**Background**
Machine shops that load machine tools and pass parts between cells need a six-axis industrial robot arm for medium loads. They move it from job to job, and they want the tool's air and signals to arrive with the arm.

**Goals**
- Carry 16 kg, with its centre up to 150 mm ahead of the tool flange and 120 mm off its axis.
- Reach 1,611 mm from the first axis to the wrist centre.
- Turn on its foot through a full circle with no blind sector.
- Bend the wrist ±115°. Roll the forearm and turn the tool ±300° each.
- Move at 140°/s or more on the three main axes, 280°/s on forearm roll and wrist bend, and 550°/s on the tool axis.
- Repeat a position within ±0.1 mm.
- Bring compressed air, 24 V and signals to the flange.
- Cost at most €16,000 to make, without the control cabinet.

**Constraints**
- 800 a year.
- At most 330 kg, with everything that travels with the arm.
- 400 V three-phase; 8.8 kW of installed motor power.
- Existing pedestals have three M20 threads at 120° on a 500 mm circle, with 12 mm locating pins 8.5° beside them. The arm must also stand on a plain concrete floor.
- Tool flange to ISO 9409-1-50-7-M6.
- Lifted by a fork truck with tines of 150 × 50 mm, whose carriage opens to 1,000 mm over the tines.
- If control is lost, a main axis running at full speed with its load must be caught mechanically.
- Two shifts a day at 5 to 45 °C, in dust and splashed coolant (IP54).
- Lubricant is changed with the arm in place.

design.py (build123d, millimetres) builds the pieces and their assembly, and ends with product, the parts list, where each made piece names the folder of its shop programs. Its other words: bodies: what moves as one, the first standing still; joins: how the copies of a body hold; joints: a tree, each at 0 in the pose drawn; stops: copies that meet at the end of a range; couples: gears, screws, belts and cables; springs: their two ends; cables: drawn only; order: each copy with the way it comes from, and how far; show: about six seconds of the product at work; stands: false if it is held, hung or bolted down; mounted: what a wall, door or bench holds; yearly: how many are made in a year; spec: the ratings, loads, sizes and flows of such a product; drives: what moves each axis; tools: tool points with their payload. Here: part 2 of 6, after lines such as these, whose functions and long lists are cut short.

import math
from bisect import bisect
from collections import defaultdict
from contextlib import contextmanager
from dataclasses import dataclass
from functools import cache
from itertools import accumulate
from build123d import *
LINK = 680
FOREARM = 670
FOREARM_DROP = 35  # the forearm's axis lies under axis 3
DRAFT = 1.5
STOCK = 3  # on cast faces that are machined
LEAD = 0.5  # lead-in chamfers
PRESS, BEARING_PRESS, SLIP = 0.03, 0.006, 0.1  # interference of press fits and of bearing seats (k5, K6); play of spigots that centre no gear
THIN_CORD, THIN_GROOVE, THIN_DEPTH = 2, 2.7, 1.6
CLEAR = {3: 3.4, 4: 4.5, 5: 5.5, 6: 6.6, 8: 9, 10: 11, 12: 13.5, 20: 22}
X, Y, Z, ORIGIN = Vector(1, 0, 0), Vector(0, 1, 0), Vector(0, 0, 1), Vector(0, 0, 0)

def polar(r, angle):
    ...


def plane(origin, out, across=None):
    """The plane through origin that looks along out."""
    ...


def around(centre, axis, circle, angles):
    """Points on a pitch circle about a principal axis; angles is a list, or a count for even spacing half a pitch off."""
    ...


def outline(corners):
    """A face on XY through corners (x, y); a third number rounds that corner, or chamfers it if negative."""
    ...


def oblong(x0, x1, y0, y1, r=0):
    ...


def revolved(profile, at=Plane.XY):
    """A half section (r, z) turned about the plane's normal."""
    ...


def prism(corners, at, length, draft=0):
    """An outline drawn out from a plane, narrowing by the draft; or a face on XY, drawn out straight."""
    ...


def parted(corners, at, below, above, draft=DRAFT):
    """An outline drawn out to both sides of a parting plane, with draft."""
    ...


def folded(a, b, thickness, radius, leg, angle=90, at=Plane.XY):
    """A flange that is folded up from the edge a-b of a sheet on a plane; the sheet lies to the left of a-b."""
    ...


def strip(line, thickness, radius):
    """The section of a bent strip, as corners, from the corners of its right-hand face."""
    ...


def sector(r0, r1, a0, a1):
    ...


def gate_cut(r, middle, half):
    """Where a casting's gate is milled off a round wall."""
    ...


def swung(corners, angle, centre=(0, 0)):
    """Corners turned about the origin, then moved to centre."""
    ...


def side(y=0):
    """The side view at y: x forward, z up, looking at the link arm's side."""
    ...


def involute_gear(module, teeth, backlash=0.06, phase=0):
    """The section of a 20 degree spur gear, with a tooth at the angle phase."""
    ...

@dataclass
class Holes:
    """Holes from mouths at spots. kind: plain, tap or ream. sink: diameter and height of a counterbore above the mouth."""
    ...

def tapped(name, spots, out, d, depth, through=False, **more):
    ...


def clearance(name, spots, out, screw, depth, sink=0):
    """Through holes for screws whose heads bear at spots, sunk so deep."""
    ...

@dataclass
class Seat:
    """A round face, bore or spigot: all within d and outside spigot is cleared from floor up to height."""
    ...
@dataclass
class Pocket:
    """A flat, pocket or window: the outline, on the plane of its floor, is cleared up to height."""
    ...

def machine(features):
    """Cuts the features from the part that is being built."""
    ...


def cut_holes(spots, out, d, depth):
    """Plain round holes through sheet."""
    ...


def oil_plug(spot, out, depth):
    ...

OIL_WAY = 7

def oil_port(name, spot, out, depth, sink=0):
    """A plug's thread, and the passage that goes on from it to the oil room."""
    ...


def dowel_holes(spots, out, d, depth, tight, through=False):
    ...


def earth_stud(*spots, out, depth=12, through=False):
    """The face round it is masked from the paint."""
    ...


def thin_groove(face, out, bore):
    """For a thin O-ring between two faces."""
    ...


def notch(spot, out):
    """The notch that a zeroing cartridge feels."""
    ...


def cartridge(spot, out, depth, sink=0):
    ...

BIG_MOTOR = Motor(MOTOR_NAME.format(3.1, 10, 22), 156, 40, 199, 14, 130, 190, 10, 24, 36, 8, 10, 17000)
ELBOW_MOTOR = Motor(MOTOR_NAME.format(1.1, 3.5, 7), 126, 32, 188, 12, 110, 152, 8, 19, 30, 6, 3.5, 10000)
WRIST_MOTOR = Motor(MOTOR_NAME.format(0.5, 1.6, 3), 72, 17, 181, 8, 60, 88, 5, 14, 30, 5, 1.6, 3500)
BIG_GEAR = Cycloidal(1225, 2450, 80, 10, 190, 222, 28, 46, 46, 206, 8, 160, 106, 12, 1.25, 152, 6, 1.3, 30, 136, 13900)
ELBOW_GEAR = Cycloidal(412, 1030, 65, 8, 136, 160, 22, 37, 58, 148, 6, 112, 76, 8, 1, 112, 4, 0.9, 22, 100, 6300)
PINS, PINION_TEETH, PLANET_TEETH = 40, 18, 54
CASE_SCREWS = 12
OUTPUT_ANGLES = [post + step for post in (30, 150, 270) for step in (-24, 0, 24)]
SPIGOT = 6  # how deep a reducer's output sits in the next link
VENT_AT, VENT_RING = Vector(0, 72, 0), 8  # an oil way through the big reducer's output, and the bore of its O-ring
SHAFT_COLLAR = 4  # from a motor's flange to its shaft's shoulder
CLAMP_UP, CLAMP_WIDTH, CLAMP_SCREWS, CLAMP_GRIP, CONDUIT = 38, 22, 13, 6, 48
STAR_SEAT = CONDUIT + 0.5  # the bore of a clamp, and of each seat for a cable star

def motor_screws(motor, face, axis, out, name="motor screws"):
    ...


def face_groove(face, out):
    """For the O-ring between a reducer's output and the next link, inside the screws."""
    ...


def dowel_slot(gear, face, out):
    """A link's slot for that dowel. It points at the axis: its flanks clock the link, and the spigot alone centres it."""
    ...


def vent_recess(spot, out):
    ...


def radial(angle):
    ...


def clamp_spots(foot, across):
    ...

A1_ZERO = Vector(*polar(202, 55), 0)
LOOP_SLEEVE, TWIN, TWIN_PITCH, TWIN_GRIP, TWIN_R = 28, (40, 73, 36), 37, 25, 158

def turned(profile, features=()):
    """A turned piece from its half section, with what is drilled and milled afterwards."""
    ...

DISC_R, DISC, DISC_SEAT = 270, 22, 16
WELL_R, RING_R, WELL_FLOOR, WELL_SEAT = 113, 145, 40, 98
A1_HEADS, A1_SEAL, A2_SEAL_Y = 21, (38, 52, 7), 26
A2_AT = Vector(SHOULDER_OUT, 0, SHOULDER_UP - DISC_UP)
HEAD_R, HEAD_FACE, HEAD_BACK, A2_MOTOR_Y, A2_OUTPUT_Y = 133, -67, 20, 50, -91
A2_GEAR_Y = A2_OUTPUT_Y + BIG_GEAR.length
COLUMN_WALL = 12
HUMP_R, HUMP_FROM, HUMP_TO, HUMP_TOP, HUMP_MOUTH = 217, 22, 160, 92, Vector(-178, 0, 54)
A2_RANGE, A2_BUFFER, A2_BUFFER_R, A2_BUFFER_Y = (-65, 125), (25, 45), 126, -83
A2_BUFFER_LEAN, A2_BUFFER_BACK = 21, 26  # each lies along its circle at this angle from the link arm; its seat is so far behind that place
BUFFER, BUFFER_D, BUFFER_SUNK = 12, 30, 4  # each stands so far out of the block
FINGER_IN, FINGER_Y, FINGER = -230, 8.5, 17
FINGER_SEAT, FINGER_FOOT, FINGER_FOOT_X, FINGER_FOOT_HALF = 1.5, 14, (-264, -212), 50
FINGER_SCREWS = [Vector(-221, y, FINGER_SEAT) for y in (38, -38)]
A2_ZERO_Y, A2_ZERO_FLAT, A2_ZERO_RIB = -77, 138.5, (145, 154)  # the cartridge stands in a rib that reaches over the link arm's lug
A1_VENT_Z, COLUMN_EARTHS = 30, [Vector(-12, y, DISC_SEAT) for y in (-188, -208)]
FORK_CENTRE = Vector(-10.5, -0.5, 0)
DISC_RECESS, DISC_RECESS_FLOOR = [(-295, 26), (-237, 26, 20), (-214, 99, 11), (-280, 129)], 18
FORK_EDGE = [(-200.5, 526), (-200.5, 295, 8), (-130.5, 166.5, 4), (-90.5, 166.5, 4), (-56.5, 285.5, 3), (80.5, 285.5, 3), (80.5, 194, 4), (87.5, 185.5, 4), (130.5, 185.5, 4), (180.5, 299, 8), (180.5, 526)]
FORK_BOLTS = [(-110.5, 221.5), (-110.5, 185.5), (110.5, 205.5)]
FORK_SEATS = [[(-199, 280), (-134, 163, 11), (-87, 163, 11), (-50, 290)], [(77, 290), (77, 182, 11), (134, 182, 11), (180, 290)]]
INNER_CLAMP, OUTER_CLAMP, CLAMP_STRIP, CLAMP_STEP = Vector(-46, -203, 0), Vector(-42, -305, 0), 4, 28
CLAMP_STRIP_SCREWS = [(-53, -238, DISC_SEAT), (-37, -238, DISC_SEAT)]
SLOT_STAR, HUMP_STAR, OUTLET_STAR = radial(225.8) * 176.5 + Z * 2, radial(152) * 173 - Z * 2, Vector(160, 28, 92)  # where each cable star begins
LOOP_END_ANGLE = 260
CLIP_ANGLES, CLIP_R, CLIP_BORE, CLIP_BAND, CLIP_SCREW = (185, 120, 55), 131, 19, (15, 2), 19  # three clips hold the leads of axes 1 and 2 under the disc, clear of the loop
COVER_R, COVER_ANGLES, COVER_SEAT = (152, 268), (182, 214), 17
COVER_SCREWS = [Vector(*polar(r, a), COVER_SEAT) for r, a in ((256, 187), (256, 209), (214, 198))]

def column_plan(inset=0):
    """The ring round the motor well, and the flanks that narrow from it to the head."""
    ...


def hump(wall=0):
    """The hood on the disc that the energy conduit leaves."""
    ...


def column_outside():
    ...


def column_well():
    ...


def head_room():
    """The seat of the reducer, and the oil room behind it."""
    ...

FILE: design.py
@cache
def column_hollows():
    """The hollow between well and head, open to the base, and the inside of the hump."""
    front = [(125, -1), (192, -1), (192, 20), (226, 20), (236, 80), (226, 106), (165, 134), (128, 185), (108, 190), (60, 150), (30, 110), (30, 30), (125, 30)]
    with BuildPart() as hollow:
        extrude(Plane.XY.offset(-1) * column_plan(COLUMN_WALL), 300, Z)
        add(prism(front, side(150), 300), mode=Mode.INTERSECT)
        Cylinder(WELL_R + COLUMN_WALL + 2, 700, mode=Mode.SUBTRACT)
        add(revolved([(0, -150), (HEAD_R, -150), (HEAD_R, 35), (HEAD_R + 20, 55), (HEAD_R + 20, 150), (0, 150)], plane(A2_AT, -Y)), mode=Mode.SUBTRACT)
    with BuildPart() as hood:
        add(hump(8) - Solid.make_cylinder(RING_R + 1, 2 * HUMP_TOP) - Solid.make_box(600, 600, DISC, Plane((-300, -300, 0))))
        add(prism(sector(152, 194, 140, 166), Plane.XY.offset(-1), DISC + 2))
        add(Solid.make_cylinder(CONDUIT / 2 + 1, 55, plane(HUMP_MOUTH - Y * 10, Y)))
    return hollow.part, hood.part


@cache
def column_casting():
    return column_outside() - column_well() - head_room() - column_hollows()


def fork_spots(points, way, z):
    return [FORK_CENTRE + Vector(way * x, way * y, z) for x, y, *_ in points]


COLUMN = dict(
    spigot=Seat("reducer spigot", Z * SPIGOT, -Z, BIG_GEAR.output, SPIGOT, lead=1, fit=True),
    groove=face_groove(Z * SPIGOT, -Z),
    dowel=dowel_slot(BIG_GEAR, Z * SPIGOT, -Z),
    vent_ring=vent_recess(VENT_AT + Z * SPIGOT, -Z),
    vent=Holes("oil way", [VENT_AT + Z * (SPIGOT + THIN_DEPTH)], -Z, OIL_WAY, A1_VENT_Z - SPIGOT),
    gear=Holes("reducer screws", around(Z * SPIGOT, Z, BIG_GEAR.output_circle, OUTPUT_ANGLES), -Z, CLEAR[12], 20, through=True),
    a1_shaft=Holes("pinion passage", [Z * SPIGOT], -Z, 42, 20, through=True),
    slot_star=Seat("cable star seat", SLOT_STAR, Z, STAR_SEAT, DISC),
    hump_star=Seat("cable star seat", HUMP_STAR + Z * CLAMP_WIDTH, -Z, STAR_SEAT, CLAMP_WIDTH),
    clips=tapped("clip screws", around(ORIGIN, Z, 2 * (CLIP_R + CLIP_SCREW), CLIP_ANGLES), -Z, 6, 11.5),
    loop_clamp=tapped("clamp pillars", clamp_spots(radial(LOOP_END_ANGLE) * TWIN_R, radial(LOOP_END_ANGLE + 90)), -Z, 6, 11.5),
    slot=Pocket("cable slot", plane(Z * (DISC + 1), -Z), [(x, -y, r) for x, y, r in swung([(152, -42, 14), (194, -50, 14), (194, 62, 14), (152, 56, 14)], 214)], DISC + 1),
    finger=Pocket("finger slot", plane(Z * (DISC + 1), -Z), oblong(-DISC_R - 20, FINGER_IN, -FINGER_Y - FINGER / 2, -FINGER_Y + FINGER / 2, 4.5), DISC + 1),
    finger_seat=Pocket("finger seat", plane(Z * FINGER_SEAT, -Z), oblong(-DISC_R - 25, FINGER_FOOT_X[1] + 2, -FINGER_FOOT_HALF - 8, FINGER_FOOT_HALF + 8, 11), FINGER_SEAT + 1),
    finger_left=tapped("finger screw", FINGER_SCREWS[:1], -Z, 8, 13),
    finger_right=tapped("finger screw", FINGER_SCREWS[1:], -Z, 8, DISC, through=True),
    a1_face=Seat("motor face", Z * WELL_FLOOR, Z, 2 * WELL_SEAT, 2 * STOCK),
    a1_pilot=Seat("motor pilot", Z * A1_HEADS, Z, BIG_MOTOR.pilot, WELL_FLOOR - A1_HEADS, lead=LEAD, fit=True),
    a1_seal=Seat("seal seat", Z * (A1_HEADS - A1_SEAL[2]), Z, A1_SEAL[1], A1_SEAL[2], lead=LEAD, fit=True),
    a1_motor=motor_screws(BIG_MOTOR, Z * WELL_FLOOR, Z, Z),
    **{f"fork {way} {k}": Pocket("fork seat", Plane(FORK_CENTRE + Z * DISC_SEAT, X * way, Z), seat, 10) for way in (1, -1) for k, seat in enumerate(FORK_SEATS)},
    forks=tapped("fork bolts", fork_spots(FORK_BOLTS, 1, DISC_SEAT) + fork_spots(FORK_BOLTS, -1, DISC_SEAT), Z, 12, DISC_SEAT, through=True),
    clamp_seat=Pocket("clamp seat", Plane.XY.offset(DISC_SEAT), oblong(-68, -24, -290, -168, 11), 10),
    earth_seat=Pocket("earth seat", Plane.XY.offset(DISC_SEAT), oblong(-60, 40, -219, -177, 11), 10),
    recess=Pocket("recess", Plane.XY.offset(DISC_RECESS_FLOOR), DISC_RECESS, 10),
    bonds=earth_stud(*COLUMN_EARTHS, out=Z, depth=DISC_SEAT, through=True),
    clamp=tapped("clamp screws", clamp_spots(INNER_CLAMP + Z * DISC_SEAT, Y), Z, 6, DISC_SEAT, through=True),
    strip=tapped("strip screws", CLAMP_STRIP_SCREWS, Z, 6, DISC_SEAT, through=True),
    cover_seat=Pocket("cover seat", Plane.XY.offset(COVER_SEAT), [(-300, -1.5), (-149.5, -1.5, 6.5), (*polar(151, 199), 100), (*polar(151, 216), 100), (*polar(149, 232), 6.5), (-91, -139, 6.5), (-251, -260)], 10),
    cover=tapped("cover screws", COVER_SCREWS, Z, 5, COVER_SEAT, through=True),
    a1_zero=cartridge(A1_ZERO + Z * 12, Z, 12, 12),
    earth=tapped("earth screw for the tool's equipment", [(-79, -226, DISC_SEAT)], Z, 8, DISC_SEAT, through=True, sink=(18, 8)),
    a2_face=Seat("reducer face", A2_AT + Y * (A2_GEAR_Y - BIG_GEAR.flange_from), -Y, BIG_GEAR.flange + 4, 2 * STOCK),
    a2_pilot=Seat("reducer pilot", A2_AT - Y * 10, -Y, BIG_GEAR.body, BIG_GEAR.flange_from - A2_GEAR_Y - 10, lead=1, fit=True),
    a2_gear=tapped("reducer screws", around(A2_AT + Y * (A2_GEAR_Y - BIG_GEAR.flange_from), Y, BIG_GEAR.case_circle, CASE_SCREWS), -Y, BIG_GEAR.case_screw, 19),
    a2_zero_seat=Pocket("cartridge seat", side(A2_ZERO_Y + 10), oblong(A2_AT.X - 30, A2_AT.X + 30, A2_AT.Z + A2_ZERO_RIB[1], A2_AT.Z + 190, 11), 25),
    a2_motor_face=Seat("motor face", A2_AT + Y * A2_MOTOR_Y, Y, 224, 20),
    a2_motor_pilot=Seat("motor pilot", A2_AT + Y * (A2_MOTOR_Y - 5), Y, BIG_MOTOR.pilot, 5, lead=LEAD, fit=True),
    a2_seal=Seat("seal seat", A2_AT + Y * A2_SEAL_Y, Y, A1_SEAL[1], A2_MOTOR_Y - 5 - A2_SEAL_Y, lead=LEAD, fit=True),
    a2_shaft=Holes("pinion passage", [A2_AT + Y * A2_SEAL_Y], Y, 42, 6, through=True),
    a2_motor=motor_screws(BIG_MOTOR, A2_AT + Y * A2_MOTOR_Y, Y, Y),
    gate=Pocket("gate", plane(A2_AT + Y, -Y), gate_cut(HEAD_R, 0, 18), 50),
    leads=Seat("cable star seat", OUTLET_STAR - Y * 10, Y, STAR_SEAT, 54),
)
# The oil room of axis 2 takes 1.3 l, which leaves it a cushion of air; it drains low on the head, just clear of the stop lug
COLUMN_JIG = dict(
    {name: oil_plug(A2_AT + side().from_local_coords(polar(HEAD_R, angle)), side().from_local_coords(polar(1, angle)), 16) for name, angle in (("fill", 70), ("drain", -55))},
    **oil_port("vent", Vector(0, RING_R, A1_VENT_Z), Y, RING_R - VENT_AT.Y),
    a2_zero=cartridge(A2_AT + Vector(0, A2_ZERO_Y, A2_ZERO_RIB[1]), Z, 10),
)


def make_column():
    with BuildPart() as column:
        add(column_casting())
        machine([*COLUMN.values(), *COLUMN_JIG.values()])
    return column.part


FINGER_LONG, FINGER_NOSE, FINGER_DOWN = 39, 16, 29
STOP_FINGER = dict(screws=clearance("screw holes", [spot - Z * FINGER_FOOT for spot in FINGER_SCREWS], -Z, 8, FINGER_FOOT))


def stop_finger_blank(nose=True):
    """A tongue in the disc's slot takes the blow, a foot under the disc its moment; the nose meets the slider."""
    out, left, right = FINGER_IN - FINGER_LONG, FINGER_Y + (FINGER - SLIP) / 2, FINGER_Y - (FINGER - SLIP) / 2
    (x0, x1), half = FINGER_FOOT_X, FINGER_FOOT_HALF
    with BuildPart() as finger:
        with BuildSketch(Plane.XY.offset(FINGER_SEAT)):
            add(outline([(x1, -half, 3), (x1, half, 3), (x0, half, 3), (out, 20), (out, -20), (x0, -half, 3)]))
        extrude(amount=-FINGER_FOOT)
        add(prism([(out, right, 1), (FINGER_IN, right, 5), (FINGER_IN, left, 5), (out, left, 1)], Plane.XY, DISC))
        if nose:
            add(prism(oblong(out, FINGER_IN, -FINGER_NOSE / 2, FINGER_NOSE / 2, 1), Plane.XY, -FINGER_DOWN))
    return finger.part


def make_stop_finger():
    with BuildPart() as finger:
        add(stop_finger_blank())
        machine(STOP_FINGER.values())
    return finger.part


FORK_PLATE, LOOP_SHEET, LOOP_LONG, LOOP_WIDE, LOOP_DEEP = 15, 6, 80, 200, 90
LOOP_SPOTS = [(-139.5, 417), (120.5, 417)]


def make_fork_plate():
    with BuildPart() as plate:
        with BuildSketch():
            add(outline(FORK_EDGE))
            with Locations(FORK_BOLTS):
                Circle(CLEAR[12] / 2, mode=Mode.SUBTRACT)
        extrude(amount=FORK_PLATE)
    return plate.part


def make_fork_loop():
    half = LOOP_WIDE / 2
    with BuildPart() as loop:
        with BuildSketch(Plane.YZ):
            add(outline(strip([(-half, 0), (-half, -LOOP_DEEP), (half, -LOOP_DEEP), (half, 0)], LOOP_SHEET, 8)))
        extrude(amount=LOOP_LONG / 2, both=True)
    return loop.part


def make_clamp_strip():
    with BuildPart() as bracket:
        with BuildSketch(Plane.YZ.offset(-60)):
            add(outline(strip([(-334, CLAMP_STEP), (-276, CLAMP_STEP), (-258, 0), (-174, 0)], CLAMP_STRIP, 6)))
        extrude(amount=30)
        cut_holes([(x, y, 0) for x, y, _ in (*clamp_spots(INNER_CLAMP, Y), *CLAMP_STRIP_SCREWS)] + clamp_spots(OUTER_CLAMP + Z * CLAMP_STEP, Y), -Z, CLEAR[6], CLAMP_STRIP)
    return bracket.part


def make_slot_cover():
    """Covers the spare half of the cable slot; its upturned lip shields the leads."""
    (r0, r1), (a0, a1) = COVER_R, COVER_ANGLES
    with BuildPart() as cover:
        with BuildSketch():
            add(sector(r0, r1, a0, a1))
            with Locations([(spot.X, spot.Y) for spot in COVER_SCREWS]):
                Circle(CLEAR[5] / 2, mode=Mode.SUBTRACT)
        extrude(amount=2)
        add(folded(polar(r0 + 46, a1), polar(r0 + 4, a1), 2, 2, 30, 70))
    return cover.part


def pinion_profile(motor, gear, reach, hub, bevel, screw):
    """A motor's pinion along z from its hub's end; its teeth end at reach. The hub's bevel leads the seal's lip on and clears the hob; the teeth's leads them into the planets."""
    root, tip, depth = gear.module * (PINION_TEETH / 2 - 1.25), gear.module * (PINION_TEETH / 2 + 1), motor.shaft_length - SHAFT_COLLAR - 1 + CHIP_ROOM
    seat = motor.shaft_length - SHAFT_COLLAR + screw - DRAW_IN - DRAW_SEAL[2]
    return [(DRAW_HOLE / 2, depth), (motor.shaft / 2, depth), (motor.shaft / 2, 0, -LEAD), (hub / 2, 0, -LEAD), (hub / 2, depth + 5, -bevel), (root - 0.3, depth + 5), (root - 0.3, reach - PINION_FACE),
            (tip, reach - PINION_FACE), (tip, reach, -1), (DRAW_SINK / 2, reach), (DRAW_SINK / 2, seat), (DRAW_HOLE / 2, seat)]


# A key carries each pinion's torque. An M5 screw in the shaft's centre thread draws it against the shaft's shoulder; a bonded seal under the head keeps the oil in
DRAW_SCREWS, DRAW_IN, DRAW_HOLE, DRAW_SINK, DRAW_SEAL = {"A1": 80, "A2": 40, "A3": 80}, 10, 6, 9.5, (5.7, 9, 1)
PINION_FACE, PINION_HUB, CHIP_ROOM = 11, A1_SEAL[0], 6
A1_PINION_REACH = WELL_FLOOR - SHAFT_COLLAR - SPIGOT + BIG_GEAR.length + 2
A2_PINION_REACH = A2_MOTOR_Y - SHAFT_COLLAR - A2_GEAR_Y + 9.5
A1_PINION, A2_PINION = (pinion_profile(BIG_MOTOR, BIG_GEAR, reach, PINION_HUB, 6, DRAW_SCREWS[axis]) for axis, reach in (("A1", A1_PINION_REACH), ("A2", A2_PINION_REACH)))


def keyway(shaft, key):
    """The section of a hub's keyway toward +x, to DIN 6885."""
    return oblong(0, shaft / 2 + 0.42 * key + 0.1, -key / 2, key / 2)


def pinion(profile, motor, gear):
    reach = max(corner[1] for corner in profile)
    with BuildPart() as part:
        add(turned(profile))
        with BuildSketch(Plane.XY.offset(reach)):
            Circle(gear.module * PINION_TEETH)
            add(involute_gear(gear.module, PINION_TEETH), mode=Mode.SUBTRACT)
        extrude(amount=-PINION_FACE, mode=Mode.SUBTRACT)
        add(prism(keyway(motor.shaft, motor.key), Plane.XY, profile[0][1] - CHIP_ROOM), mode=Mode.SUBTRACT)
    return part.part


def make_a1_pinion():
    return pinion(A1_PINION, BIG_MOTOR, BIG_GEAR)


def make_a2_pinion():
    return pinion(A2_PINION, BIG_MOTOR, BIG_GEAR)


# ---------------------------------------------------------------- link arm; origin on axis 2, in the robot's middle plane
LINK_R, LINK_WAIST, LINK_WALL = (93, 81.5), 3400, 12
LINK_INNER, LINK_PARTING, LINK_HUB_Y = -131, -141, (A2_OUTPUT_Y + SPIGOT, -118)
LINK_FLANK = [(LINK_PARTING, 0), (-165, 0.7), (-188, 1.8), (-208, 3.8), (-226, 7.8), (-243, 13.5), (-280, 28)]  # y, and how far the flanks stand in there
LINK_BACK = [(-152, -110), (-206, 0), (-247, 110), (-268, 205), (-274, 335), (-265, 480), (-243, 572), (-200, LINK), (-157, LINK + 95)]  # y, z of the outer face
LINK_OPENING = ((71, 152), (63, 535))  # radius about each hub, and where the opening ends
A3_OUTPUT_Y = LINK_HUB_Y[1] - SPIGOT
HUB_FLOOR = (A2_OUTPUT_Y - 22, A3_OUTPUT_Y - 16)
LINK_INNER_CLAMPS = (Vector(0, -162, 104), Vector(0, -157, LINK - 98))
LINK_OUTER_CLAMPS = (Vector(0, -277, 215), Vector(0, -272, 480))
CLAMP_SPACER = 10
A2_LUG = [(19, 80, 5), (19, 108, 20), (32.5, 142.5, 4)]  # half of the lug that carries the buffers of axis 2
A2_SEAT_Y = A2_BUFFER_Y - 16  # the lug is milled back to here
A3_RANGE, A3_STOP_ANGLES, A3_STOP_R, A3_STOP_Y = (-220, 64), (0, 45), (108, 148), (-117, -78)
A3_LUG_END = -86
A3_ZERO_R, A3_ZERO_ANGLE, A3_ZERO_EAR = 89, 120, (-121, -111)  # the cartridge stands in an ear on the upper hub
A3_ZERO = side().from_local_coords(polar(A3_ZERO_R, A3_ZERO_ANGLE))
LINK_EARTHS = [Vector(44, LINK_PARTING - 2, 64), Vector(-38, LINK_PARTING - 2, LINK - 51)]  # on the floors of the two cups


def link_outline(y, inset):
    """The side view at y: both ends round, and a waist between them."""
    (r0, r1), big = LINK_R, LINK_WAIST
    z = ((r0 + big) ** 2 - (r1 + big) ** 2 + LINK ** 2) / (2 * LINK)
    centre = Vector(math.sqrt((r0 + big) ** 2 - z * z), z)
    low, high = centre.normalized() * (r0 - inset), Vector(0, LINK) + (centre - Vector(0, LINK)).normalized() * (r1 - inset)
    waist, flip = Vector(centre.X - big - inset, z), lambda p: Vector(-p.X, p.Y)
    arcs = [(flip(low), (0, inset - r0), low), (low, waist, high), (high, (0, LINK + r1 - inset), flip(high)), (flip(high), flip(waist), flip(low))]
    return side(y) * Wire([Edge.make_three_point_arc(*arc) for arc in arcs])


def link_body(wall=0):
    with BuildPart() as body:
        add(Solid.make_loft([link_outline(y, inset + wall) for y, inset in LINK_FLANK]))
        with BuildSketch(Plane.YZ):
            with BuildLine():
                back = Spline([(y + wall, z) for y, z in LINK_BACK])
                Polyline(back @ 1, (-300, LINK + 95), (-300, -110), back @ 0)
            make_face()
        extrude(amount=120, both=True, mode=Mode.SUBTRACT)
    return body.part


def link_openings():
    """The two cups that open through the slanted ends."""
    (r0, end0), (r1, end1) = LINK_OPENING
    low = [(-r0 + 2, -r0, r0 - 3), (r0 - 2, -r0, r0 - 3), (r0, 10, 200), (r0 - 16, end0, 38), (16 - r0, end0, 38), (-r0, 10, 200)]
    high = [(r1 - 2, LINK + r1, r1 - 3), (2 - r1, LINK + r1, r1 - 3), (-r1, LINK - 10, 200), (14 - r1, end1, 34), (r1 - 14, end1, 34), (r1, LINK - 10, 200)]
    return [prism(low, side(LINK_PARTING - 2), 160, DRAFT), prism(high, side(LINK_PARTING - 2), 160, DRAFT)]


@cache
def link_room():
    with BuildPart() as room:
        add(link_body(LINK_WALL))
        add(prism(oblong(-100, 100, 90, LINK - 85), side(LINK_PARTING - 2), 200), mode=Mode.INTERSECT)
        add(link_openings())
        add(revolved([(0, 0), (67, 0, 2), (67, 40), (0, 40)], plane((0, HUB_FLOOR[0] - STOCK, 0), -Y)))
        for foot in LINK_INNER_CLAMPS:
            add(prism(oblong(-28, 28, foot.Z - 14, foot.Z + 14, 6), side(LINK_PARTING), LINK_PARTING - foot.Y + STOCK, 3), mode=Mode.SUBTRACT)
    return room.part


def a3_lug():
    """Between the places of the arm's two buffers, one degree past either end of the range."""
    a, b = A3_STOP_ANGLES[0] - A3_RANGE[1] - 1, A3_STOP_ANGLES[1] - A3_RANGE[0] + 1
    r0, r1 = A3_STOP_R
    return swung([(r1, -BUFFER, 4), (r0 + 2, -BUFFER, 4)], a, (0, LINK)) + swung([(r0 + 2, BUFFER, 4), (r1, BUFFER, 4)], b, (0, LINK))


@cache
def link_outside():
    with BuildPart() as link:
        add(link_body())
        add(Solid.make_loft([link_outline(LINK_PARTING, 0), link_outline(LINK_INNER, 1.5)], ruled=True))
        for z, r, y in zip((0, LINK), LINK_R, LINK_HUB_Y):
            add(revolved([(0, 0), (r - 1.7, 0), (r - 2.7, y - LINK_INNER + STOCK), (0, y - LINK_INNER + STOCK)], plane((0, LINK_INNER, z), Y)))
        lug = [*A2_LUG, *((-x, z, r) for x, z, r in A2_LUG[::-1])]
        add(prism(lug, side(LINK_INNER), LINK_INNER - HEAD_FACE + 3, DRAFT) - prism(oblong(-40, 40, 60, 99), side(LINK_HUB_Y[0] - 1), -20, -DRAFT))
        add(prism(a3_lug(), side(LINK_INNER), LINK_INNER - A3_LUG_END, DRAFT))
        for a, b in ((-55, 8), (172, 200)):  # cam segments for the range switches
            crown = polar(110 / polar(1, (b - a) / 2)[0], (a + b) / 2)
            add(parted([polar(80, a), polar(110, a), (*crown, 106), polar(110, b), polar(80, b)], side(LINK_PARTING), 12, 2))
        add(prism(oblong(-10, 10, LINK + 70, LINK + 87, 5), side(LINK_PARTING), 22, DRAFT))
        add(parted(swung(oblong(70, A3_ZERO_R + 7.5, -8.5, 8.5, 8), A3_ZERO_ANGLE, (0, LINK)), side(LINK_PARTING), A3_ZERO_EAR[1] - LINK_PARTING, 2, 1.1))
        for foot, half in zip(LINK_OUTER_CLAMPS, (61.5, 33.5)):
            add(prism(oblong(-half, half, foot.Z - 18.5, foot.Z + 18.5, 9), side(-236), -236 - foot.Y + STOCK, 4))
    return link.part


@cache
def link_casting():
    return link_outside() - link_room()


def a2_buffer_seat(way):
    """The face that a buffer of axis 2 stands on; its x points away from the axis."""
    out, along = (side().from_local_coords(polar(1, 90 - way * angle)) for angle in (A2_BUFFER_LEAN, A2_BUFFER_LEAN + 90))
    return plane(out * A2_BUFFER_R - along * A2_BUFFER_BACK + Y * A2_BUFFER_Y, along, out)


A2_SEATS = {way: a2_buffer_seat(way) for way in (1, -1)}

LINK_ARM = dict(
    a2_rim=Seat("hub rim", Y * LINK_HUB_Y[0], Y, 2 * LINK_R[0] + 3, 2 * STOCK),
    a2_spigot=Seat("reducer spigot", Y * A2_OUTPUT_Y, Y, BIG_GEAR.output, SPIGOT, lead=1, fit=True),
    a2_groove=face_groove(Y * A2_OUTPUT_Y, Y),
    a2_dowel=dowel_slot(BIG_GEAR, Y * A2_OUTPUT_Y, Y),
    vent_ring=vent_recess(Vector(0, A2_OUTPUT_Y, VENT_AT.Y), Y),
    a2_gear=Holes("A2 screws", around(Y * A2_OUTPUT_Y, Y, BIG_GEAR.output_circle, OUTPUT_ANGLES), Y, CLEAR[12], 26, through=True),
    a3_rim=Seat("hub rim", Vector(0, LINK_HUB_Y[1], LINK), Y, 2 * LINK_R[1] - 2, 3 * STOCK),
    a3_spigot=Seat("reducer spigot", Vector(0, A3_OUTPUT_Y, LINK), Y, ELBOW_GEAR.output, SPIGOT, lead=1, fit=True),
    a3_groove=face_groove(Vector(0, A3_OUTPUT_Y, LINK), Y),
    a3_dowel=dowel_slot(ELBOW_GEAR, Vector(0, A3_OUTPUT_Y, LINK), Y),
    a3_gear=Holes("A3 screws", around((0, A3_OUTPUT_Y, LINK), Y, ELBOW_GEAR.output_circle, OUTPUT_ANGLES), Y, CLEAR[8], 20, through=True),
    a2_heads=Seat("screw face", Y * HUB_FLOOR[0], -Y, 129, 2 * STOCK, spigot=82),
    a3_heads=Seat("screw face", Vector(0, HUB_FLOOR[1], LINK), -Y, 98, 2 * STOCK, spigot=54),
    a3_zero=tapped("zeroing cartridge", [A3_ZERO + Vector(0, A3_ZERO_EAR[0], LINK)], -Y, 8, 10, through=True, sink=(18, 90)),
    **{f"clamp seat {k}": Pocket("clamp seat", plane(foot, -Y), oblong(-half, half, -high, high, 10.5), 2 * STOCK)
       for k, (foot, half, high) in enumerate(zip(LINK_INNER_CLAMPS + LINK_OUTER_CLAMPS, (36, 36, 90, 60), (22, 22, 40, 40)))},
    **{f"clamp {k}": tapped("clamp screws", clamp_spots(foot, X), -Y, 6, 13) for k, foot in enumerate(LINK_INNER_CLAMPS)},
    **{f"clamp {k + 2}": tapped("clamp screws", clamp_spots(foot, X), -Y, 6, 24, through=True) for k, foot in enumerate(LINK_OUTER_CLAMPS)},
    **{f"buffer seat {way}": Pocket("buffer seat", plane((seat.origin.X, A2_SEAT_Y, seat.origin.Z), Y, seat.x_dir), oblong(-24, 40, *sorted((0, way * 35)), 11), 35) for way, seat in A2_SEATS.items()},
    gate=Pocket("gate", side(LINK_PARTING + 1), gate_cut(LINK_R[0], -90, 24), 45),
    a2_zero_flat=Pocket("notch flat", plane(Y * A2_SEAT_Y, Y), oblong(-50, 50, -A2_ZERO_FLAT - 30, -A2_ZERO_FLAT, 11), 35),
)
LINK_JIG = dict(
    {f"buffer {way}": tapped("buffer stud", [seat.origin], seat.z_dir, 8, 12) for way, seat in A2_SEATS.items()},
    a2_zero=notch((0, A2_ZERO_Y, A2_ZERO_FLAT), Z),
    earth=earth_stud(*LINK_EARTHS, out=-Y),
)


def make_link_arm():
    with BuildPart() as link:
        add(link_casting())
        machine([*LINK_ARM.values(), *LINK_JIG.values()])
    return link.part


def make_clamp_spacer():
    with BuildPart() as spacer:
        with BuildSketch():
            RectangleRounded(52, CLAMP_WIDTH + 2, 3)
            with GridLocations(2 * CLAMP_SCREWS, 0, 2, 1):
                Circle(4, mode=Mode.SUBTRACT)
        extrude(amount=CLAMP_SPACER)
    return spacer.part


# ---------------------------------------------------------------- arm; origin on the forearm's axis, under axis 3
A3_AT = Z * FOREARM_DROP
ARM_REAR, ARM_FRONT, TUBE_R, TUBE_END, NECK_R, CONE_END, BAND_R = -96, 402, 54, 344, 77, 385, 78.5
ARM_WALL = 8
ARM_ROWS = [(-101, -128, 128, 56, 5), (-70, -123, 128, 56, 5), (-15, -92, 125, 56, 4.5), (45, -68, 108, 56, 3.6), (99, -58, 78, 55.6, 2.7), (140, -55.5, 60, 55, 2.15), (172, -50, 50, 50, 2)]  # x, bottom, top, half width, fullness
BOSS_R, BOSS_FACE, A3_MOTOR_Y = 95, -108, 58
A3_GEAR_Y = A3_OUTPUT_Y + ELBOW_GEAR.length
A3_SEAL_Y, A3_SEAL = -36, (24, 35, 7)
BULKHEAD, BELT_ROOM = (-75, -60), (36, 116)
ARM_PADS, ARM_PAD_Y, ARM_PAD_TOP = (-68, 30), 32, 148
A3_STOP_MIDDLE, A3_STOP_SEAT = sum(A3_STOP_ANGLES) / 2, 99
A3_STOP_OUT = Vector(polar(1, A3_STOP_MIDDLE)[0], 0, polar(1, A3_STOP_MIDDLE)[1])
A3_STOP_SCREWS = [(v, -98) for v in (-13, 13)]
REAR_SCREWS = [(y * way, z) for way in (1, -1) for y, z in ((46, 42), (46, -42), (46, 85), (46, -85))]
REAR_DOWELS = [Vector(ARM_REAR, 46 * way, 20 * way) for way in (1, -1)]
WRIST_CIRCLE, WRIST_PILOT = 142, 110
BEARINGS = {6201: (12, 32, 10), 6800: (10, 19, 5), 6809: (45, 58, 7), 6900: (10, 22, 6), 6901: (12, 24, 6), 6904: (20, 37, 9), 6906: (30, 47, 9)}
BEARING_PLATE, SHAFT_WAY = (41, 68, 2), 43  # the plate that shuts the A4 shaft's bearing in, and the way through the bulkhead
BEARING_PLATE_SCREWS = around(X * BULKHEAD[0], X, 58, (30, 90, 150, 210, 270, 330))
ARM_EARTH = Vector(84, A3_MOTOR_Y, FOREARM_DROP)
BELT_WINDOW, A4_WINDOW, A5_WINDOW = (16, 29), Vector(-84, 56, -63.5), Vector(-107, 56, 63.5)  # to see each belt in and to measure its tension


def belt_window(at):
    (wide, high), depth = BELT_WINDOW, 30
    return Pocket("belt window", plane(at - Y * depth, Y), oblong(-wide / 2, wide / 2, -high / 2, high / 2, 7), depth + 5)


def section(x, low, high, half, n):
    """The arm's outline across x: n = 2 is an ellipse, 5 nearly square. Both halves lean in from the parting y = 0."""
    middle, tall, edges = (low + high) / 2, (high - low) / 2, []
    for wide in (half, -half):
        lean = math.tan(math.radians(DRAFT)) * half
        turns = [k * math.pi / 400 for k in range(401)]
        rise = [abs(math.sin(t)) ** (2 / n) if 0 < k < 400 else 0 for k, t in enumerate(turns)]
        fine = [Vector(x, wide * r, middle + (tall - lean * r) * math.copysign(abs(math.cos(t)) ** (2 / n), math.cos(t))) for t, r in zip(turns, rise)]
        run = [0, *accumulate((b - a).length for a, b in zip(fine, fine[1:]))]
        spots = [(bisect(run, s := run[-1] * k / 16) - 1, s) for k in range(1, 16)]
        points = [fine[0], *(fine[i] + (fine[i + 1] - fine[i]) * ((s - run[i]) / (run[i + 1] - run[i])) for i, s in spots), fine[-1]]
        ways = [Vector(0, way * wide, -lean).normalized() * (run[-1] / 16) for way in (1, -1)]
        edges.append(Edge.make_spline(points, ways, parameters=list(range(17)), scale=False))
    return Wire(edges)


def lofted(rows, count=16):
    """A smooth solid through rows, taken at even steps on curves that never overshoot them."""
    rates = [[(v - u) / (b[0] - a[0]) for u, v in zip(a, b)] for a, b in zip(rows, rows[1:])]
    slopes = [rates[0], *([2 * p * q / (p + q) if p * q > 0 else 0 for p, q in zip(a, b)] for a, b in zip(rates, rates[1:])), rates[-1]]
    sections = []
    for i in range(count):
        x = rows[0][0] + (rows[-1][0] - rows[0][0]) * i / (count - 1)
        k = min(bisect([row[0] for row in rows], x), len(rows) - 1) - 1
        h = rows[k + 1][0] - rows[k][0]
        t = (x - rows[k][0]) / h
        sections.append(section(*((1 + 2 * t) * (1 - t) ** 2 * a + t * (1 - t) ** 2 * h * p + t * t * (3 - 2 * t) * b + t * t * (t - 1) * h * q
                                  for a, b, p, q in zip(rows[k], rows[k + 1], slopes[k], slopes[k + 1]))))
    return Solid.make_loft(sections)


ALONG_X = Plane((0, 0, 0), Z, X)


@cache
def arm_outside():
    half, reach = ELBOW_MOTOR.side / 2 + 2, ARM_FRONT + STOCK + 2
    with BuildPart() as arm:
        add(lofted(ARM_ROWS))
        add(revolved([(0, 70), (TUBE_R, 70), (TUBE_R, TUBE_END), (BAND_R, CONE_END), (BAND_R, reach), (0, reach)], ALONG_X))
        add(revolved([(0, -28), (BOSS_R - 30, -28), (BOSS_R + 0.5, 0, 12), (BOSS_R - 1.6, STOCK - BOSS_FACE), (0, STOCK - BOSS_FACE)], plane(A3_AT, -Y)))
        add(prism(swung([(80, -44), (A3_STOP_SEAT + STOCK + 2, -32, 4), (A3_STOP_SEAT + STOCK + 2, 32, 4), (60, 72)], A3_STOP_MIDDLE, (0, FOREARM_DROP)), side(), STOCK - BOSS_FACE - 0.5, 1.05))
        add(prism(oblong(-half - 1, half + 1, FOREARM_DROP - half - 1, FOREARM_DROP + half + 1, 10), side(), -A3_MOTOR_Y - STOCK, DRAFT))
        add(revolved([(0, -14), (12, -14), (10, STOCK), (0, STOCK)], plane(ARM_EARTH, Y)))
        for x in ARM_PADS:
            add(parted(oblong(x - 14, x + 14, 80, ARM_PAD_TOP + STOCK + 1, 3), side(), ARM_PAD_Y + 13, ARM_PAD_Y + 13))
        add(parted(oblong(ARM_REAR - STOCK - 1.5, ARM_FRONT + STOCK + 1.5, -200, 200), side(), 130, 130, 1.05), mode=Mode.INTERSECT)
    return arm.part


@cache
def arm_room():
    """The belt room, the way through the bulkhead, the hollow of housing and tube, and the reducer's seat."""
    wide, high = BELT_ROOM
    rows = [(BULKHEAD[1], -108, 112, 42, 4), (-15, -82, 112, 42, 4), (45, -59, 96, 42, 3.4), (99, -49, 67, 44, 2.6), (135, -43, 46, 42, 2.1)]
    seat, face = ELBOW_GEAR.body / 2 - STOCK, ELBOW_GEAR.flange_from - A3_GEAR_Y + STOCK
    with BuildPart() as room:
        add(lofted(rows, 10))
        add(revolved([(0, ARM_REAR), (SHAFT_WAY / 2, ARM_REAR), (SHAFT_WAY / 2, 90), (TUBE_R - ARM_WALL, 110), (TUBE_R - ARM_WALL, ARM_FRONT - 30), (WRIST_PILOT / 2 - STOCK, ARM_FRONT - 12),
                      (WRIST_PILOT / 2 - STOCK, ARM_FRONT + 10), (0, ARM_FRONT + 10)], ALONG_X))
        add(prism(oblong(-wide, wide, -high, high, 32), Plane.YZ.offset(ARM_REAR - 10), BULKHEAD[0] - ARM_REAR + 10))
        add(revolved([(0, 1), (36, 1), (34, -2), (0, -2)], plane(X * BULKHEAD[0], X)), mode=Mode.SUBTRACT)
        for spot in around(A3_AT + Y * 33, Y, ELBOW_MOTOR.circle, 4):
            add(Solid.make_cylinder(11, 20, plane(spot, Y)), mode=Mode.SUBTRACT)
        add(Solid.make_cylinder(21, 20, plane(A3_AT + Y * (A3_SEAL_Y + 5), -Y)), mode=Mode.SUBTRACT)
    gear = revolved([(0, 54), (seat, 54, 3), (seat + 0.6, face), (ELBOW_GEAR.flange / 2 + 3, face), (ELBOW_GEAR.flange / 2 + 3.7, 120), (0, 120)], plane(A3_AT, -Y))
    return room.part, gear


@cache
def arm_casting():
    return arm_outside() - arm_room()


A3_STOP_FACE = plane(A3_AT + A3_STOP_OUT * A3_STOP_SEAT, A3_STOP_OUT, Y)
ARM = dict(
    boss=Seat("boss face", A3_AT + Y * BOSS_FACE, -Y, 2 * BOSS_R + 50, 2 * STOCK),
    zero=notch(A3_AT + A3_ZERO + Y * BOSS_FACE, -Y),
    face=Seat("reducer face", A3_AT + Y * (A3_GEAR_Y - ELBOW_GEAR.flange_from), -Y, ELBOW_GEAR.flange + 4, 2 * STOCK),
    pilot=Seat("reducer pilot", A3_AT + Y * (A3_GEAR_Y + 2), -Y, ELBOW_GEAR.body, ELBOW_GEAR.flange_from + 2, lead=1, fit=True),
    seal=Seat("seal seat", A3_AT + Y * A3_SEAL_Y, -Y, A3_SEAL[1], 18, lead=1, fit=True),
    shaft=Holes("pinion passage", [A3_AT + Y * A3_SEAL_Y], -Y, 27, 10, through=True),
    gear=tapped("reducer screws", around(A3_AT + Y * (A3_GEAR_Y - ELBOW_GEAR.flange_from), Y, ELBOW_GEAR.case_circle, CASE_SCREWS), -Y, ELBOW_GEAR.case_screw, 17),
    motor_face=Seat("motor face", A3_AT + Y * A3_MOTOR_Y, Y, 215, 2 * STOCK),
    motor_pilot=Seat("motor pilot", A3_AT + Y * (A3_MOTOR_Y - 5), Y, ELBOW_MOTOR.pilot, 5, lead=LEAD, fit=True),
    motor_shaft=Holes("pinion passage", [A3_AT + Y * (A3_MOTOR_Y - 5)], Y, 40, 14, through=True),
    motor=motor_screws(ELBOW_MOTOR, A3_AT + Y * A3_MOTOR_Y, Y, Y),
    earth=earth_stud(ARM_EARTH, out=Y, depth=18, through=True),
    window=belt_window(A4_WINDOW),
    rear=Pocket("rear face", plane(X * ARM_REAR, -X), oblong(-85, 85, -160, 160), 10),
    bulkhead=Seat("bulkhead face", X * BULKHEAD[0], -X, BEARING_PLATE[1] + 2, STOCK),
    bearing=Seat("bearing seat", X * (BULKHEAD[0] + BEARINGS[6906][2]), -X, BEARINGS[6906][1] - BEARING_PRESS, BEARINGS[6906][2], lead=LEAD, fit=True),
    bearing_plate=tapped("bearing plate screws", BEARING_PLATE_SCREWS, -X, 4, 9.5),
    housing=tapped("motor housing screws", [(ARM_REAR, y, z) for y, z in REAR_SCREWS], -X, 6, 15),
    dowels=dowel_holes(REAR_DOWELS, -X, 4, 6, True),
    front=Seat("wrist face", X * ARM_FRONT, X, 2 * NECK_R + 30, 10),
    wrist_pilot=Seat("wrist pilot", X * (ARM_FRONT - 5), X, WRIST_PILOT, 5, lead=LEAD, fit=True),
    wrist=tapped("wrist screws", around(X * ARM_FRONT, X, WRIST_CIRCLE, 8), X, 6, 14),
    wrist_dowel=dowel_holes(around(X * ARM_FRONT, X, WRIST_CIRCLE, [180]), X, 4, 6, True),
    **{f"pad {x} {way}": Pocket("load pad", plane((x, 0, ARM_PAD_TOP + 20), Y * way), oblong(-35, 35, -20, 20), 50) for x in ARM_PADS for way in (1, -1)},
    pads=tapped("load pad screws", [(x, y, ARM_PAD_TOP) for x in ARM_PADS for y in (ARM_PAD_Y, -ARM_PAD_Y)], Z, 8, 16),
    stop_seat=Pocket("stop seat", plane(A3_AT - Y * 74, -Y, A3_STOP_OUT), oblong(A3_STOP_SEAT, A3_STOP_SEAT + 40, -60, 60, 11), 40),
    stop=tapped("stop screws", [A3_STOP_FACE.from_local_coords((y, v)) for v, y in A3_STOP_SCREWS], A3_STOP_OUT, 8, 17, through=True),
)
ARM_PLUGS = [oil_plug(A3_AT + Y * (A3_GEAR_Y - 3.5) + out * (BOSS_R - 0.5), out, 28) for out in (-X, -Z)]


def make_arm():
    with BuildPart() as arm:
        add(arm_casting())
        machine([*ARM.values(), *ARM_PLUGS])
    return arm.part


def make_bearing_plate():
    bore, d, thickness = BEARING_PLATE
    with BuildPart() as plate:
        with BuildSketch():
            Circle(d / 2)
            Circle(bore / 2, mode=Mode.SUBTRACT)
            with Locations([(spot.Y, spot.Z) for spot in BEARING_PLATE_SCREWS]):
                Circle(CLEAR[4] / 2, mode=Mode.SUBTRACT)
        extrude(amount=thickness)
    return plate.part


A3_PINION_REACH, A3_PINION_HUB = A3_MOTOR_Y - SHAFT_COLLAR - A3_GEAR_Y + 7.5, 32
A3_TRACK_END = A3_MOTOR_Y - SHAFT_COLLAR - A3_SEAL_Y + A3_SEAL[2] + 1
A3_PINION = pinion_profile(ELBOW_MOTOR, ELBOW_GEAR, A3_PINION_REACH, A3_PINION_HUB, 1, DRAW_SCREWS["A3"])
A3_PINION[5:6] = [(A3_SEAL[0] / 2, A3_PINION[5][1]), (A3_SEAL[0] / 2, A3_TRACK_END, -1), (A3_PINION[5][0], A3_TRACK_END)]


def make_a3_pinion():
    return pinion(A3_PINION, ELBOW_MOTOR, ELBOW_GEAR)


# The stop block of axis 3 lies along its own x, outward from the axis
A3_BUFFER_R, A3_BUFFER_Y, A3_STOP_HALF = sum(A3_STOP_R) / 2, -98, A3_STOP_MIDDLE - A3_STOP_ANGLES[0]


def a3_buffer_seat(way):
    """A recess in the block's end, with the thread for the buffer's stud."""
    out, along = (side().from_local_coords(polar(1, way * angle)) for angle in (A3_STOP_HALF, A3_STOP_HALF + 90))
    return tapped("buffer stud", [out * A3_BUFFER_R - along * BUFFER_SUNK + Y * A3_BUFFER_Y], along, 8, 14, sink=(BUFFER_D + 1, BUFFER_SUNK))


STOP_BLOCK = dict(
    screws=clearance("screw holes", [(A3_STOP_SEAT + 26, y, v) for v, y in A3_STOP_SCREWS], X, 8, 26, sink=26),
    **{f"buffer {way}": a3_buffer_seat(way) for way in (1, -1)},
)


def stop_block_blank():
    r0, r1 = A3_STOP_R
    with BuildPart() as block:
        with BuildSketch(side(A3_STOP_Y[1])):
            add(sector(r0 - 20, r1, -A3_STOP_HALF, A3_STOP_HALF))
            add(outline(oblong(A3_STOP_SEAT, r1, -r1, r1)), mode=Mode.INTERSECT)
        extrude(amount=A3_STOP_Y[1] - A3_STOP_Y[0])
    return block.part


def make_stop_block():
    with BuildPart() as block:
        add(stop_block_blank())
        machine(STOP_BLOCK.values())
    return block.part


# Wrist drives at the arm's rear: A6 in the middle and straight on, A5 above and A4 below through belts.
# The two outer motors stand on slotted plates: they slide inward to enter their belts, and two screws draw each outward to tension it
# These have hexagon heads on an open face, so that a spanner turns them from the side, under the hose store.
# Each belt has a flange on one pulley at its front and on the other at its rear, so that it is never forced over one.
MOTOR_FACE, A6_MOTOR_FACE, MOTOR_PLATE, HOUSING_WALL, HOUSING_HEADS = -136, -175, 8, 8, -121
HOUSING_FACE = MOTOR_FACE + MOTOR_PLATE
MOTOR_CENTRES, SLIDE_IN, SLIDE_OUT, PLATE_END = 85, 6, 1.5, WRIST_MOTOR.side / 2 + 1
PLATE_SCREWS = [(u, v) for u in (-20, 20) for v in (-45, 45)]
TENSION_SCREWS, TENSION_LUG = (-22, 22), (MOTOR_CENTRES + PLATE_END + SLIDE_OUT + 1, 132)
BELT_PITCH, BELT_WIDTH, PULLEY_FACE, PULLEY_FLANGE = 5, 9, 11.5, 1.5
MOTOR_PULLEY_TEETH, A4_PULLEY_TEETH, A5_PULLEY_TEETH = 32, 30, 26
A5_BELT_X, A4_BELT_X, A5_REAR_BEARING, COUPLING_AT = -115.5, -94.5, -117, -162  # the rear ends of the pulleys' teeth, and the bearing's front
WRIST_MOTORS = {"A4": Vector(MOTOR_FACE, 0, -MOTOR_CENTRES), "A5": Vector(MOTOR_FACE, 0, MOTOR_CENTRES), "A6": X * A6_MOTOR_FACE}


@cache
def motor_housing_outside():
    joint, half = Plane.YZ.offset(ARM_REAR + STOCK), WRIST_MOTOR.side / 2 + 3
    with BuildPart() as housing:
        add(prism(oblong(-56, 56, -128, 128, 36), joint, HOUSING_FACE - ARM_REAR - 2 * STOCK, DRAFT))
        add(prism(oblong(-half, half, -half, half, 8), Plane.YZ.offset(HOUSING_FACE), A6_MOTOR_FACE - HOUSING_FACE - STOCK, DRAFT))
        for way in (1, -1):
            add(prism(oblong(-34, 34, *sorted((way * 110, way * (TENSION_LUG[1] + 3))), 5), joint, MOTOR_FACE - ARM_REAR - 2 * STOCK, DRAFT))
    return housing.part


def motor_housing_room():
    wide, high = BELT_ROOM
    boss = revolved([(0, -4), (28, -4), (25, 0), (0, 0)], plane(X * A5_REAR_BEARING, X))
    return prism(oblong(-wide, wide, -high, high, 32), Plane.YZ.offset(ARM_REAR + STOCK), HOUSING_FACE + HOUSING_WALL - ARM_REAR - STOCK, 2) - boss


MOTOR_HOUSING = dict(
    joint=Pocket("joint face", plane(X * ARM_REAR, X), oblong(-90, 90, -160, 160), 10),
    screws=Holes("screw holes", [(ARM_REAR, y, z) for y, z in REAR_SCREWS], X, CLEAR[6], ARM_REAR - HOUSING_HEADS + 1, through=True),
    dowels=dowel_holes(REAR_DOWELS, X, 4, 5, False),
    lantern=Pocket("A6 motor face", plane(X * A6_MOTOR_FACE, -X), oblong(-70, 70, -70, 70), 10),
    a6_pilot=Seat("A6 motor pilot", X * (A6_MOTOR_FACE + 4), -X, WRIST_MOTOR.pilot + 0.02, 4, lead=LEAD, fit=True),
    access=Holes("way to the coupling's screw", [(COUPLING_AT + 24, WRIST_MOTOR.side / 2 + 3, 10.5)], Y, 12, 32, through=True),
    coupling=Seat("coupling room", X * (HOUSING_FACE + 1), -X, 46, HOUSING_FACE - A6_MOTOR_FACE - 3),
    bearing=Seat("bearing bore", X * (A5_REAR_BEARING + 0.5), -X, BEARINGS[6904][1], A5_REAR_BEARING - HOUSING_FACE - 0.5, lead=LEAD, fit=True),
    a6=motor_screws(WRIST_MOTOR, WRIST_MOTORS["A6"], X, -X),
    **{f"face {way}": Pocket("motor face", plane(X * HOUSING_FACE, -X), oblong(-85, 85, *sorted((way * 40, way * TENSION_LUG[0]))), 14) for way in (1, -1)},
    heads=Holes("screw faces", [(HOUSING_HEADS, y, z) for y, z in REAR_SCREWS], -X, CLEAR[6], 1, through=True, sink=(11, 11)),
    **{f"way {way}": Seat("way for a pulley", Vector(HOUSING_FACE + HOUSING_WALL + 1, 0, way * (MOTOR_CENTRES - SLIDE_IN)), -X, 56, HOUSING_WALL + 1) for way in (1, -1)},
    plates=tapped("motor plate screws", [(HOUSING_FACE, v, way * (MOTOR_CENTRES + u)) for way in (1, -1) for u, v in PLATE_SCREWS], -X, 5, 9),
    window=belt_window(A5_WINDOW),
    **{f"lug {way}": Pocket("face for the hexagon heads", plane(Z * way * TENSION_LUG[1], Z * way), oblong(MOTOR_FACE - 30, ARM_REAR + 25, -60, 60), 5) for way in (1, -1)},
    **{f"tension {way}": clearance("tension screws", [(MOTOR_FACE + MOTOR_PLATE / 2, y, way * TENSION_LUG[1]) for y in TENSION_SCREWS], Z * way, 4, TENSION_LUG[1] - TENSION_LUG[0]) for way in (1, -1)},
)


def make_motor_housing():
    with BuildPart() as housing:
        add(motor_housing_outside())
        add(motor_housing_room(), mode=Mode.SUBTRACT)
        machine(MOTOR_HOUSING.values())
    return housing.part


MOTOR_PLATE_CUTS = dict(
    {f"slot {u} {v}": Pocket("slot", plane((u, v, MOTOR_PLATE + 0.5), -Z), oblong(-SLIDE_OUT - 3, SLIDE_IN + 3, -3, 3, 3), MOTOR_PLATE + 0.5) for u, v in PLATE_SCREWS},
    motor=tapped("motor screws", around(ORIGIN, Z, WRIST_MOTOR.circle, 4), -Z, WRIST_MOTOR.screw, MOTOR_PLATE, through=True),
    tension=tapped("tension screws", [(PLATE_END, y, MOTOR_PLATE / 2) for y in TENSION_SCREWS], X, 4, 9),
)


def motor_plate_blank():
    """Its own x points away from the forearm's axis."""
    half = PLATE_END
    with BuildPart() as plate:
        with BuildSketch():
            add(outline([(-half, -52, 3), (half, -52, -9), (half, 52, -9), (-half, 52, 3)]))
            Circle(WRIST_MOTOR.pilot / 2 + 0.2, mode=Mode.SUBTRACT)
        extrude(amount=MOTOR_PLATE)
    return plate.part


def make_motor_plate():
    with BuildPart() as plate:
        add(motor_plate_blank())
        machine(MOTOR_PLATE_CUTS.values())
    return plate.part


@dataclass(frozen=True)
class Pulley:
    """An HTD 5M pulley along z: hub, flange, the teeth with a lead-in for the belt, and a collar if a bearing follows."""
    teeth: int
    bore: float
    hub: float
    hub_length: float
    key: float
    collar: float = 0

    @property
    def r(self):
        return round(self.teeth * BELT_PITCH / 2 / math.pi - 0.57, 2)

    @property
    def length(self):
        return self.hub_length + PULLEY_FLANGE + PULLEY_FACE + self.collar

    @property
    def profile(self):
        foot = self.hub_length + PULLEY_FLANGE
        collar = [(self.hub / 2, foot + PULLEY_FACE), (self.hub / 2, self.length, -0.3)] if self.collar else []
        return [(self.bore / 2, 0, -0.3), (self.hub / 2, 0, -0.3), (self.hub / 2, self.hub_length), (self.r + 1.5, self.hub_length), (self.r + 1.5, foot), (self.r, foot),
                (self.r, foot + PULLEY_FACE, -0.8), *collar, (self.bore / 2, self.length, -0.3)]


BELT_TOOTH, GROOVE, GROOVE_DEPTH, GROOVE_TIP = 3.05, 3.2, 2.2, 0.5  # HTD 5M
MOTOR_HUB, KEY = -PULLEY_FLANGE - MOTOR_FACE - SHAFT_COLLAR, (3, 10)
A4_MOTOR_PULLEY = Pulley(MOTOR_PULLEY_TEETH, WRIST_MOTOR.shaft, 26, A4_BELT_X + MOTOR_HUB, WRIST_MOTOR.key)
A5_MOTOR_PULLEY = Pulley(MOTOR_PULLEY_TEETH, WRIST_MOTOR.shaft, 26, A5_BELT_X + MOTOR_HUB, WRIST_MOTOR.key)
A4_TUBE, A5_TUBE, A6_ROD = (30, 24), (20, 13), 10
A4_PULLEY = Pulley(A4_PULLEY_TEETH, A4_TUBE[0], 35, BULKHEAD[0] - A4_BELT_X - PULLEY_FACE - PULLEY_FLANGE, KEY[0])
A5_PULLEY = Pulley(A5_PULLEY_TEETH, A5_TUBE[0], 25, 2.5, KEY[0], A5_BELT_X - A5_REAR_BEARING)


def groove_centres(r):
    """Of a groove's round bottom, along x, and of the rounded tip of the tooth beside it."""
    beside = GROOVE / 2 + GROOVE_TIP
    return r - GROOVE_DEPTH + GROOVE / 2, Vector(math.sqrt((r - GROOVE_TIP) ** 2 - beside ** 2), beside)


def pulley_groove(r):
    """One groove along +x."""
    half, (foot, centre) = GROOVE / 2, groove_centres(r)
    out, flip = centre.normalized(), lambda p: Vector(p.X, -p.Y)
    tip = [centre - Y * GROOVE_TIP, centre + (out - Y).normalized() * GROOVE_TIP, centre + out * GROOVE_TIP]
    rim = [tip[2], out * (r + 1), flip(out * (r + 1)), flip(tip[2])]
    edges = [Edge.make_three_point_arc((foot, -half), (foot - half, 0), (foot, half)), Edge.make_line((foot, half), tip[0]), Edge.make_three_point_arc(*tip),
             *(Edge.make_line(a, b) for a, b in zip(rim, rim[1:])), Edge.make_three_point_arc(*map(flip, tip[::-1])), Edge.make_line(flip(tip[0]), (foot, -half))]
    return Face(Wire(edges))


def pulley(size):
    with BuildPart() as part:
        add(turned(size.profile))
        with BuildSketch(Plane.XY.offset(size.length - size.collar)):
            with PolarLocations(0, size.teeth):
                add(pulley_groove(size.r + 0.005))
        extrude(amount=PULLEY_FACE, dir=-Z, mode=Mode.SUBTRACT)
        add(prism(keyway(size.bore, size.key), Plane.XY, size.length), mode=Mode.SUBTRACT)
    return part.part


def make_a4_motor_pulley():
    return pulley(A4_MOTOR_PULLEY)


def make_a5_motor_pulley():
    return pulley(A5_MOTOR_PULLEY)


def make_a4_pulley():
    return pulley(A4_PULLEY)


def make_a5_pulley():
    return pulley(A5_PULLEY)


PULLEY_DISC = 1.5


def pulley_disc(d, screw):
    with BuildPart() as disc:
        with BuildSketch():
            Circle(d / 2)
            Circle(CLEAR[screw] / 2, mode=Mode.SUBTRACT)
        extrude(amount=PULLEY_DISC)
    return disc.part


def make_motor_pulley_disc():
    return pulley_disc(24, 5)


def make_big_pulley_disc():
    return pulley_disc(62, 4)


def make_small_pulley_disc():
    return pulley_disc(34, 4)


# ---------------------------------------------------------------- wrist; origin at its centre
WRIST_REAR, SLEEVE_FROM, SLEEVE_CONE, SLEEVE_TO, SLEEVE_TIP_R = ARM_FRONT - FOREARM, -210, -175, -147, 68
A4_GEAR_FROM, A4_GEAR_TO, A4_CASE, A4_OUTPUT, A4_CASE_CIRCLE, A4_OUTPUT_CIRCLE = -212, -160, 85, 110, 74, 101
A4_OUTPUT_FLANGE, A4_HUB_END, A4_SEAL, A4_SEAL_AT = 26, -242, (110, 125, 8), -169  # that seal runs greased on the reducer's hardened flange, its lip outward against dust
A4_OUTPUT_SEAL = (A4_CASE, 93, 4)  # the reducer's own seal keeps the oil inside its case, so that the sleeve and both circles of screws stay dry
A4_HUB_SEAL, A4_HUB_SEAL_AT, A4_FRONT_BEARING, A4_CASE_RING = (40, 52, 7), -232, -256, 63
WRIST_SCREW_HEAD = -178
GEAR_HOUSING = [(48, WRIST_REAR - 4, -LEAD), ((WRIST_PILOT - SLIP) / 2, WRIST_REAR - 4, -LEAD), ((WRIST_PILOT - SLIP) / 2, WRIST_REAR), (NECK_R, WRIST_REAR, -0.3), (NECK_R, SLEEVE_FROM, -0.3),
                (58 - SLIP / 2, SLEEVE_FROM), (58 - SLIP / 2, SLEEVE_FROM + 3, -LEAD), (A4_CASE / 2, SLEEVE_FROM + 3, -LEAD), (A4_CASE / 2, A4_GEAR_FROM), (29, A4_GEAR_FROM),
                (29, A4_HUB_SEAL_AT + A4_HUB_SEAL[2]), (A4_HUB_SEAL[1] / 2, A4_HUB_SEAL_AT + A4_HUB_SEAL[2], -LEAD), (A4_HUB_SEAL[1] / 2, A4_HUB_SEAL_AT), (SHAFT_WAY / 2, A4_HUB_SEAL_AT),
                (SHAFT_WAY / 2, A4_FRONT_BEARING + BEARINGS[6906][2]), (BEARINGS[6906][1] / 2, A4_FRONT_BEARING + BEARINGS[6906][2]), (BEARINGS[6906][1] / 2, A4_FRONT_BEARING, -LEAD), (48, A4_FRONT_BEARING)]
GEAR_HOUSING_CUTS = dict(
    through=Holes("wrist screws", around(Z * SLEEVE_FROM, Z, WRIST_CIRCLE, 8), Z, CLEAR[6], SLEEVE_FROM - WRIST_REAR, through=True),
    groove=thin_groove(Z * A4_GEAR_FROM, Z, A4_CASE_RING),
    sleeve_dowel=dowel_holes(around(Z * SLEEVE_FROM, Z, WRIST_CIRCLE, [270]), Z, 4, 6, True),
    gear=clearance("reducer screws", around(Z * (A4_GEAR_FROM - 20), Z, A4_CASE_CIRCLE, 12), -Z, 4, 20, sink=A4_GEAR_FROM - 20 - A4_FRONT_BEARING),
    bearing_plate=tapped("bearing plate screws", [(spot.Y, spot.Z, A4_FRONT_BEARING) for spot in BEARING_PLATE_SCREWS], -Z, 4, 9.5),
    arm_dowel=dowel_holes(around(Z * WRIST_REAR, Z, WRIST_CIRCLE, [180]), -Z, 4, 5, False),
)
GEAR_HOUSING_PORTS = {**oil_port("fill", Vector(0, NECK_R, A4_GEAR_FROM - 7), Y, NECK_R - 28), **oil_port("level", Vector(NECK_R, 0, A4_GEAR_FROM - 7), X, NECK_R - 28)}
GEAR_SLEEVE = [(58, SLEEVE_FROM, -LEAD), (NECK_R, SLEEVE_FROM, -0.3), (NECK_R, SLEEVE_CONE), (SLEEVE_TIP_R, SLEEVE_TO - 0.5), (A4_SEAL[1] / 2, SLEEVE_TO - 0.5, -LEAD),
               (A4_SEAL[1] / 2, A4_SEAL_AT), (58, A4_SEAL_AT)]
A4_ZERO, SLEEVE_SCREWS = -181, around(Z * WRIST_SCREW_HEAD, Z, WRIST_CIRCLE, 8)
GEAR_SLEEVE_CUTS = dict(
    {f"notch {k}": Pocket("screw notch", plane(spot, Z, spot - Z * spot.Z), oblong(-5.5, 25, -5.7, 5.7, 5.6), 40) for k, spot in enumerate(SLEEVE_SCREWS)},
    screws=Holes("wrist screws", SLEEVE_SCREWS, Z, CLEAR[6], WRIST_SCREW_HEAD - SLEEVE_FROM, through=True),
    zero=cartridge(Vector(0, 68, A4_ZERO), Y, 11, 10),
    dowel=dowel_holes(GEAR_HOUSING_CUTS["sleeve_dowel"].spots, -Z, 4, 5, False),
)


def make_gear_housing():
    return turned(GEAR_HOUSING, [*GEAR_HOUSING_CUTS.values(), *GEAR_HOUSING_PORTS.values()])


def make_gear_sleeve():
    return turned(GEAR_SLEEVE, GEAR_SLEEVE_CUTS.values())


COLLAR_R, COLLAR_TO = 65.5, -143
BARREL = [(32, -49), (32, -34), (34, -21), (61, 30), (61, 46)]  # radius, y
